Builders of pump sets, fans and compressors need a flexible shaft coupling that joins a motor shaft end to end with the shaft of the driven machine. Hard starts and pump shocks now reach the motor undamped, and site alignment is never perfect. Both machines have their own bearings. Fitters want a coupling that runs dry. If its flexible element fails, it must go on driving until a planned stop. They must be able to see the element at standstill and change it without pulling anything off the shafts. Nothing may project from the coupling's round surfaces.

We make power-transmission parts. We have sawing, turning, milling, gear cutting, broaching, grinding, welding, balancing and painting. Regular suppliers provide castings, forgings, pressings, plastics, rubber goods, heat treatment, springs, bearings and fasteners.

| Item | Target or limit |
|---|---|
| Volume | 2,000 a year |
| Continuous torque | 1,500 Nm, either direction |
| Peak torque | 4,500 Nm, no yielding |
| Speed | up to 3,000 rpm, balance grade G6.3 |
| Shaft ends, both machines | 100 mm, m6; 28 x 16 mm parallel key to DIN 6885-1, square-ended, 140 mm long from the shaft end |
| Gap between shaft ends | 50 mm as set, drifting by 3 mm either way |
| Misalignment | 0.2 mm radial, 0.2 degrees angular |
| Free play | at most 1 degree |
| Room inside the guard | 260 mm diameter, 310 mm long |
| Mass | at most 35 kg |
| Surroundings | -20 to +80 °C, dust, oil mist |
| Draw-back of one machine to change the element | at most 100 mm |
| Works cost | at most 300 euros |

# The design

**What the shafts ask for**

I size for 1,700 Nm continuous and 5,150 Nm peak, about 14% above the brief, and for 3,250 rpm. At the 50 mm shaft radius the peak puts 5,150 / 0.05 = 103 kN on each key. The set gap may open by 3 mm; I allow 3.5 mm, and the buffers' bearing area is judged there.

**Which kind of flexible coupling**

A gear coupling is compact, but it needs grease and hardly damps. A rubber tyre damps well, but when the tyre tears the drive stops. A pin-and-bush coupling keeps driving, and all its bushes work in both directions. With eight pins on a 95 mm radius, each would carry 5,150 / 8 / 0.095 = 6.8 kN as a cantilever. That takes pins about 20 mm thick, with nuts and bushes, and two unlike halves.

I choose interlocking claws with elastomer between them, which run dry. Both hubs are then the same piece, and the claws still drive if the elastomer is lost. The price is that only half the buffers work in each direction.

**Five claws and ten round buffers**

The flange is 230 mm across, which leaves 15 mm all round to the guard limit. Inside it, ten 42 mm buffers sit on a 180 mm circle. Neighbouring centres are 55.6 mm apart. The claws' hollows have a 21.2 mm radius, so each claw keeps a waist of 55.6 - 42.4 = 13.2 mm.

With the same outside diameter and waist, six claws would take 35 mm buffers. That gains about 4% in torque at equal pressure, but leaves 7 mm less elastomer to absorb shock and adds a claw to mill on each hub. Four claws would lose about 7% in torque.

Each of five loaded buffers carries 1,700 / 5 / 0.09 = 3.8 kN. At the widest gap it bears on about 34 x 30 mm, which gives 3.7 MPa. I set myself a limit of 5 MPa.

**Keeping the buffers in at speed**

A buffer weighs about 58 g, so at 3,250 rpm it pulls outward with about 600 N. Flat radial claws would leave that to its neck. Hollow flanks wrap the buffer instead. The window at the rim is 20 mm wide, and even on the unloaded side at 5 degrees of twist it opens only to about 30 mm, well under 42 mm. The ten windows also show the buffers to the fitter.

The inner lips stand 26 mm apart. A 5 degree twist at about 70 mm radius takes away 6 mm, which leaves 20 mm for the 17 mm necks.

**One ring that stays put while the gap drifts**

Ten loose buffers would have to be held in place while the machines close up. I join them by a 9.5 mm thick inner band into one ring, 35 mm wide.

The ring must not wander as the second hub slides. Beads on the band, in every second gap, catch 0.6 mm deep in a groove inside the first hub's claws. The groove is 5 mm wide and holds the ring to within 0.7 mm either way. The second hub's claws enter the gaps without beads and slide freely. Both hubs have the groove, so either can take the ring.

The ring's middle sits 25 mm from the first flange, halfway across the 50 mm gap. The claws are 43 mm long and reach just past the ring's far face at 42.5 mm. Their tips clear the opposite flange by 7 mm as set. Pads 1.5 mm high meet the second flange just before metal contact if the halves are pushed together by hand. A hard push slips the beads, and the claw tips then touch.

**Hub: steel, and a stepped shape**

I choose C45, normalised, with a yield of about 305 MPa. Grey iron would be cheaper but is brittle under repeated shocks.

- **Length.** Counting only what stands above the shaft's crown, less its edge chamfer, the key bears on about 5.4 mm of keyway height. At two thirds of yield it needs 94 mm of length. The guard would allow about 128 mm a hub. I take 110 mm, of which 107 mm bears between the bore chamfers: 103,000 / (5.4 x 107) = 178 MPa.
- **Key behind the hub.** The last 30 mm of the 140 mm key stand 6 mm proud of the shaft, and 10 mm of that turn outside the guard, where they can catch a sleeve. They also put 40 g at 53 mm radius, some seven times the unbalance that G6.3 allows a hub. The keys belong to the machines, so the buyer must be asked whether the fitter may cut that end of each down to the shaft's surface before the hub goes on; that is still open. A key is 16 mm high and sits 10 mm deep, so 16 - 10 = 6 mm comes off along its middle, and 8 mm at its edges, where the shaft's round falls away by 2 mm. Nothing then stands proud.
- **Boss.** A hub at full 230 mm diameter would add over 16 kg a side and break the mass limit. A 150 mm boss leaves 18.6 mm of wall over the keyway's middle and about 17 mm at its corners. A 16 mm fillet leads it into the 21.5 mm flange.
- **Claw root.** At peak each claw takes 11.4 kN, centred up to 27.5 mm from its flange. On a section modulus of about 4,100 mm³ that is 77 MPa in plain bending. With the notch effect of the 1.5 mm root radius I estimate 180 MPa, still to be tested.
- **Keyway.** It lies midway between two claws, which keeps its corners away from the claw roots.

**Forging against bar**

Cut from 230 mm bar, one hub would start at about 50 kg and end at about 14 kg. Two such billets would eat too much of a 300 euro cost. At 4,000 hubs a year, closed forging dies pay. They ask for draft, round corners and some 2.5 mm of machining stock.

The round faces are then turned and the claws milled. The flanks run parallel to the axis, and the hollows are larger than the cutter. A disc cutter makes the groove. The keyway is broached straight through with 0.5 mm floor corners. Each hub is balanced and oiled.

**Ring: cast, not injected**

The ring is polyurethane of 93 Shore A. An injected thermoplastic would freeze from the outside and tend to leave voids in buffers 42 mm thick. Hot-cast polyurethane cures through, so the buffers can be solid, at the price of a long cure. The mould parts at mid-width, along the crests of the beads. Its 0.5 degrees of draft each way also crowns the buffers, so a slight shaft tilt does not load their ends.

**Bought parts and assembly**

The only catalogue part is an M8 x 18 cup-point set screw to DIN 916, one a hub. It presses on the key and ends 1 mm below the boss surface.

1. With the buyer's leave, cut the last 30 mm of each key down to the shaft's surface, and start a screw in each hub.
2. Warm the hubs to 80-120 °C and push each on until the shaft end is flush with the flange's inner face.
3. Once the hubs are cool, back the screws out, coat them with thread locker and tighten them on the keys.
4. Snap the ring into one hub.
5. Bring the machines together, set the 50 mm gap, align, and fit the guard.

**Check against the brief**

| Target | Verdict |
|---|---|
| Continuous torque | 3.7 MPa at 1,700 Nm against my 5 MPa, but not shown at +80 °C, where polyurethane weakens: hot limit to be worked out, buffer heating and life to be tested |
| Peak torque | Keyway met, 178 MPa against 305; claw root, estimated at 180 MPa, to be tested; buffers, at 3.7 x 5,150 / 1,700 = 11.2 MPa, to be tested for lasting set |
| Speed | Steel rim met at 3,250 rpm: 39 m/s gives 7,850 x 39² = 12 MPa against 305; the ring's hold to be spin-tested hot |
| Balance | To be tested on every hub |
| Shaft ends and keys | The 100 mm H7 bore and 28 mm keyway fit them; open until the buyer lets the last 30 mm of each key be cut down at site |
| Gap drift | Met: opens 3.5 mm, closes at least 5 mm before the pads touch |
| Misalignment | Laid out for 0.25 mm and 0.25 degrees; to be tested |
| Free play | As drawn 0.8 mm at 90 mm radius, 0.5 degrees of the 1 allowed; the ring's casting tolerance and shrinkage at -20 °C still to be added |
| Guard room | Met: 230 mm by 273.5 mm at the widest gap, in 260 by 310 |
| Mass | Met: 29.5 kg of 35 |
| Surroundings | Oiled steel and polyurethane suit dust and oil mist; shocks at -20 °C and peak torque at +80 °C to be tested |
| Drives after ring loss | Claws meet after about 10 degrees and drive; how long their edges last is to be tested |
| No projections | Met on the hubs, with screws sunk 1 mm; behind them only once the keys are cut level with the shafts |
| Element visible and changed in place | Met: ten windows; about 75 mm of draw-back, of 100 |
| Works cost | Not costed: forging and ring prices must be got before release; forged blanks, one hub design and a single ring serve it |

Weak spots still open:

- Twist of about 3 degrees at rated torque and 5 at peak is an estimate. It and the damping of starts and pump shocks are to be measured.
- The ring is held by only 0.6 mm of bead. The push to snap it in, perhaps 100 to 150 N, is to be tested.
- The fitter must set the gap, because pushed home by hand the tips clear by 1 mm at most, and only the beads hold the ring against a harder push.
- The fitter must also cut the keys. Left whole, they turn 6 mm proud outside the guard and spoil the balance, so no coupling should go out before the buyer has agreed.
- After ring loss the claws meet on their rim edges, which is meant for reaching a stop and not for service. If they wear too fast in the test, the claws need broader faces there.

design.py (build123d, millimetres) builds the pieces and their assembly, and ends with product, the parts list, where each made piece names the folder of its shop programs. Its other words: bodies: what moves as one, the first standing still; joins: how the copies of a body hold; joints: a tree, each at 0 in the pose drawn; stops: copies that meet at the end of a range; order: each copy with the way it comes from, and how far; show: about six seconds of the product at work; stands: false if it is held, hung or bolted down; comes_out: pulls right out; spins: how it spins; hosted: borne by the machine named in part_of; part_of: the larger machine; yearly: how many are made in a year; spec: the ratings, loads, sizes and flows of such a product; turn: leaves its place by turning.

FILE: design.py
"""Elastomer jaw shaft coupling, size 230: 1,700 Nm rated, 5,150 Nm peak, 3,250 rpm."""
from build123d import *


# Hub
HUB_MATERIAL = "steel C45"
FLANGE_D = 230
FLANGE_T = 21.5
FLANGE_EDGE_R = 2
BOSS_D = 150
BOSS_FILLET_R = 16
BOSS_EDGE_R = 3
HUB_L = 110
BORE_D = 100
BORE_CHAMFER = 1.5
KEYWAY_W = 28  # DIN 6885-1, JS9, for a 28 x 16 key
KEYWAY_DEPTH = 6.4
KEYWAY_CORNER_R = 0.5
KEYWAY_FLOOR = BORE_D / 2 + KEYWAY_DEPTH
KEY_TOP = BORE_D / 2 + 6  # of the shaft's key

# Claws; the keyway lies midway between two of them, so the two set screws point opposite ways
CLAWS = 5
CLAW_PITCH = 360 / CLAWS
CLAW_L = 43
CLAW_INNER_D = 138
CLAW_ROOT_R = 1.5
CLAW_CORNER_R = 1
CLAW_RUN_OUT = 0.2  # the rounded corners run out beyond the rim
CLAW_TIP_CHAMFER = 0.6
WINDOW_W = 20
THROAT_W = 26  # between the claws' inner lips, which clear the ring's necks at peak twist
LIP_R = 3

# Gaps at the claw tips; at each of them the ring keeps its place in the hub that it was pushed into
HOME_GAP = 1  # halves pushed together, off their shafts
RUNNING_GAP = 7  # as installed: 270 long, shaft ends 50 apart
WIDEST_GAP = 10.5
FLANGE_GAP = CLAW_L + HOME_GAP
RING_Z = (CLAW_L + RUNNING_GAP) / 2  # from that hub's flange to the middle of the ring
GROOVE_W = 5  # inside the claws, for the ring's beads
GROOVE_D = 141

# Buffer ring
RING_MATERIAL = "rubber PU"  # 93 Shore A
BUFFERS = 2 * CLAWS
BUFFER_ANGLE = CLAW_PITCH / 4
RING_D = 222
RING_W = 35
BUFFER_D = 42
BUFFER_CIRCLE_R = (RING_D - BUFFER_D) / 2
FLANK_R = BUFFER_D / 2 + 0.2  # the claws' hollows
RING_EDGE = 1.5
RING_DRAFT = 0.5  # both ways from the middle, which also crowns the buffers
BAND_BORE = 115
BAND_D = 134
NECK_W = 17
NECK_FILLET_R = 2
BEAD_R = 3  # beads on the band, in every second gap, snap into the first hub's groove
BEAD_CATCH = 0.6
PAD_D = 24  # pads on alternate sides of neighbouring buffers stop the other hub when it is pushed home
PAD_DRAFT = 20
PAD_H = FLANGE_GAP - RING_Z - RING_W / 2

# Set screw DIN 916 M8 x 18, cup point
SCREW_D = 8
SCREW_PITCH = 1.25
SCREW_L = 18
SCREW_CHAMFER = 0.6
SOCKET_AF = 4
SOCKET_DEPTH = 5
CUP_D = 5
CUP_DEPTH = 1.5
SCREW_FROM_END = 35
SCREW_Z = SCREW_FROM_END - HUB_L
SCREW_SINK_D = 9

# Ratings
PEAK_NM = 5150
RATED_TWIST = 3  # degrees between the hubs
PEAK_TWIST = 5
TILT = 0.25  # angle between the shafts, 1 mm of gap variation at the rim

LENGTH = 2 * HUB_L + FLANGE_GAP
AXIS_H = FLANGE_D / 2
SHAFT_AXIS = {"at": [0, 0, AXIS_H], "axis": [0, -1, 0]}


def claw_section():
    """One claw, centred on +X: what two neighbouring buffers and their windows leave of the rim."""
    with BuildSketch() as claws:
        Circle(FLANGE_D / 2 + CLAW_RUN_OUT)
        Circle(CLAW_INNER_D / 2, mode=Mode.SUBTRACT)
        with PolarLocations(BUFFER_CIRCLE_R, BUFFERS, BUFFER_ANGLE):
            Circle(FLANK_R, mode=Mode.SUBTRACT)
            Rectangle(BUFFER_D, WINDOW_W, align=(Align.MIN, Align.CENTER), mode=Mode.SUBTRACT)
            Rectangle(BUFFER_D, THROAT_W, align=(Align.MAX, Align.CENTER), mode=Mode.SUBTRACT)
    claw = claws.faces().sort_by(Axis.X)[-1]
    claw = claw.fillet_2d(LIP_R, claw.vertices().sort_by(Axis.X)[2:-2])
    corners = claw.vertices().group_by(Axis.X)
    return claw.fillet_2d(CLAW_CORNER_R, corners[0] + corners[-1])


def make_hub():
    """Axis Z; the flange's inner face is z = 0, the claws point up and the keyway lies toward +X."""
    with BuildPart() as hub:
        # Claws with rounded roots, chamfered tips and the groove for the ring
        Cylinder(FLANGE_D / 2 + 2 * CLAW_ROOT_R, HUB_L, align=(Align.CENTER, Align.CENTER, Align.MAX))
        with BuildSketch():
            with PolarLocations(0, CLAWS, CLAW_PITCH / 2):
                add(claw_section())
        extrude(amount=CLAW_L)
        floor = hub.faces().filter_by(Plane.XY).sort_by(Axis.Z)[1]
        fillet([edge for root in floor.inner_wires() for edge in root.edges()], CLAW_ROOT_R)
        chamfer(hub.edges().group_by(Axis.Z)[-1], CLAW_TIP_CHAMFER)
        with Locations((0, 0, RING_Z)):
            Cylinder(GROOVE_D / 2, GROOVE_W, mode=Mode.SUBTRACT)

        # Boss, flange and rim
        with BuildSketch(Plane.XZ) as outline:
            Polygon((0, -HUB_L), (BOSS_D / 2, -HUB_L), (BOSS_D / 2, -FLANGE_T), (FLANGE_D / 2, -FLANGE_T),
                    (FLANGE_D / 2, FLANGE_GAP), (0, FLANGE_GAP), align=None)
            fillet(outline.vertices().sort_by_distance((BOSS_D / 2, -HUB_L))[0], BOSS_EDGE_R)
            fillet(outline.vertices().sort_by_distance((BOSS_D / 2, -FLANGE_T))[0], BOSS_FILLET_R)
            fillet(outline.vertices().sort_by_distance((FLANGE_D / 2, -FLANGE_T))[0], FLANGE_EDGE_R)
        revolve(axis=Axis.Z, mode=Mode.INTERSECT)

        # Bore, keyway and set screw hole
        Hole(BORE_D / 2)
        chamfer(hub.edges(Select.LAST).filter_by(GeomType.CIRCLE), BORE_CHAMFER)
        with BuildSketch():
            RectangleRounded(KEYWAY_FLOOR, KEYWAY_W, KEYWAY_CORNER_R, align=(Align.MIN, Align.CENTER))
        extrude(amount=-HUB_L, mode=Mode.SUBTRACT)
        with Locations(Location((BOSS_D / 2, 0, SCREW_Z), (0, 90, 0))):
            CounterSinkHole(SCREW_D / 2, SCREW_SINK_D / 2, depth=BOSS_D / 2, counter_sink_angle=90)
    return hub.part


def make_buffer_ring():
    """Round buffers on necks round a beaded inner band; axis Z, centred on z = 0."""
    with BuildPart() as ring:
        with BuildSketch() as outline:
            Circle(BAND_D / 2)
            with PolarLocations(BUFFER_CIRCLE_R, BUFFERS, BUFFER_ANGLE):
                Circle(BUFFER_D / 2)
                Rectangle(BUFFER_D, NECK_W, align=(Align.MAX, Align.CENTER))
            fillet([v for v in outline.vertices() if Vector(v).length < BUFFER_CIRCLE_R and abs(v.Y) > 1], NECK_FILLET_R)
            Circle(BAND_BORE / 2, mode=Mode.SUBTRACT)
        extrude(amount=RING_W / 2)
        draft(ring.faces().filter_by(Plane.XY, reverse=True), Plane.XY, RING_DRAFT)
        fillet(ring.edges().group_by(Axis.Z)[-1], RING_EDGE)
        mirror(about=Plane.XY)
        for claw in range(CLAWS):
            with BuildSketch(Plane.XZ.rotated((0, 0, claw * CLAW_PITCH - BUFFER_ANGLE))):
                with Locations((CLAW_INNER_D / 2 + BEAD_CATCH - BEAD_R, 0)):
                    Circle(BEAD_R)
            revolve(axis=Axis.Z, revolution_arc=2 * BUFFER_ANGLE)
        for side in (1, -1):
            with BuildSketch(Plane.XY.offset(side * RING_W / 2)):
                with PolarLocations(BUFFER_CIRCLE_R, CLAWS, side * BUFFER_ANGLE):
                    Circle(PAD_D / 2)
            extrude(amount=side * PAD_H, taper=PAD_DRAFT)
    return ring.part


def make_set_screw():
    """The socket's face is z = 0 and the cup points down."""
    with BuildPart() as screw:
        Cylinder(SCREW_D / 2, SCREW_L, align=(Align.CENTER, Align.CENTER, Align.MAX))
        chamfer(screw.edges().sort_by(Axis.Z)[-1], SCREW_CHAMFER)
        chamfer(screw.edges().sort_by(Axis.Z)[0], SCREW_PITCH)
        with BuildSketch():
            RegularPolygon(SOCKET_AF / 2, 6, major_radius=False)
        extrude(amount=-SOCKET_DEPTH, mode=Mode.SUBTRACT)
        with Locations((0, 0, -SCREW_L)):
            Cone(CUP_D / 2, 0, CUP_DEPTH, align=(Align.CENTER, Align.CENTER, Align.MIN), mode=Mode.SUBTRACT)
    return screw.part


if __name__ == "__main__":
    hub, buffer_ring, set_screw = make_hub(), make_buffer_ring(), make_set_screw()
    driving = Location((0, FLANGE_GAP / 2, AXIS_H), (90, 0, 180))
    driven = Location((0, -FLANGE_GAP / 2, AXIS_H), (-90, 0, 0))
    over_key = Location((KEY_TOP + SCREW_L, 0, SCREW_Z), (0, 90, 0))
    assembly = Compound(children=[
        driving * hub,  # Hub-1
        driven * hub,  # Hub-2
        Location((0, FLANGE_GAP / 2 - RING_Z, AXIS_H), (90, 0, 0)) * buffer_ring,  # Buffer ring-1
        driving * over_key * set_screw,  # Set screw-1
        driven * over_key * set_screw,  # Set screw-2
    ])

product = {
    "name": "Elastomer jaw shaft coupling, size 230",
    "yearly": 2000,
    "pieces": {
        "Hub": {"folder": "hub", "material": HUB_MATERIAL, "finish": "bright steel"},
        "Buffer ring": {"folder": "buffer_ring", "material": RING_MATERIAL, "finish": "#d81e1e plastic"},
        "Set screw": {"bought": "cup point set screw DIN 916 M8x18 45H", "material": "steel", "finish": "blackened steel",
                      "threads": [{"male": True, "d": SCREW_D, "pitch": SCREW_PITCH, "from": [0, 0, 0], "to": [0, 0, -SCREW_L]}]},
    },
    "part_of": "pump set",
    "stands": False,  # each hub is carried by the keyed shaft of its machine
    "bodies": {"driving half": ["Hub-1", "Set screw-1"], "ring": ["Buffer ring-1"], "driven half": ["Hub-2", "Set screw-2"]},
    "joins": [["Set screw-1", "Hub-1", "glue"], ["Set screw-2", "Hub-2", "glue"]],  # thread locker, put on at site; the cups stand at the tops of the shafts' keys
    "joints": [
        # The buffers flex between the claws, with no ball seat; they also take 0.25 of radial offset
        {"name": "cushion", "type": "ball", "on": "driving half", "moves": "ring", **SHAFT_AXIS,
         "range": {"turn": [-PEAK_TWIST / 2, PEAK_TWIST / 2], "tilt": [-TILT, TILT], "lean": [-TILT, TILT]}},
        # The ring stays in the driving half; the driven claws slide on it, held at their setting by the machines' bearings
        {"name": "give", "type": "turn-slide", "on": "ring", "moves": "driven half", **SHAFT_AXIS,
         "range": {"turn": [-PEAK_TWIST / 2, PEAK_TWIST / 2], "slide": [0, WIDEST_GAP - HOME_GAP]}, "hosted": True, "comes_out": True},
    ],
    "stops": [{"joint": "give.slide", "at": 0, "between": ["Hub-2", "Buffer ring-1"]}],
    "order": [  # on site each hub goes onto its shaft before its screw is tightened and locked
        {"put": ["Hub-1"]},
        {"put": ["Set screw-1"], "from": [-1, 0, 0], "travel": 25},
        {"put": ["Buffer ring-1"], "from": [0, -1, 0], "travel": 50},
        {"group": "driven half", "steps": [{"put": ["Hub-2"]}, {"put": ["Set screw-2"], "from": [1, 0, 0], "travel": 25}]},
        {"put": ["@driven half"], "from": [0, -1, 0], "travel": 50},
    ],
    "spins": SHAFT_AXIS,  # the motor's shaft turns it; it does not spin freely
    "show": [
        {"move": {"give.slide": RUNNING_GAP - HOME_GAP}, "seconds": 0.6},
        {"move": {"cushion.turn": -RATED_TWIST / 2, "give.turn": -RATED_TWIST / 2}, "seconds": 0.5},
        {"move": {"spin": 360}, "seconds": 2.2, "steady": True},
        {"move": {"spin": 540, "give.slide": WIDEST_GAP - HOME_GAP}, "seconds": 1.1, "steady": True},
        {"move": {"spin": 720, "give.slide": RUNNING_GAP - HOME_GAP}, "seconds": 1.1, "steady": True},
        {"move": {"cushion.turn": 0, "give.turn": 0}, "seconds": 0.5},
    ],
    "spec": {
        "size": [FLANGE_D, LENGTH, FLANGE_D],  # pushed home; installed, the driven half and its mate stand 6 further out
        "grams": 29500,
        "mates": [["Hub-1", f"keyed hub {BORE_D}", [0, LENGTH / 2, AXIS_H], [0, 1, 0]],
                  ["Hub-2", f"keyed hub {BORE_D}", [0, -LENGTH / 2, AXIS_H], [0, -1, 0]]],
        # The torque enters and leaves by the keyways' flanks, not by the set screws
        "loads": [{"joint": "cushion.turn", "newton_metres": PEAK_NM}, {"joint": "give.turn", "newton_metres": PEAK_NM}],
    },
}
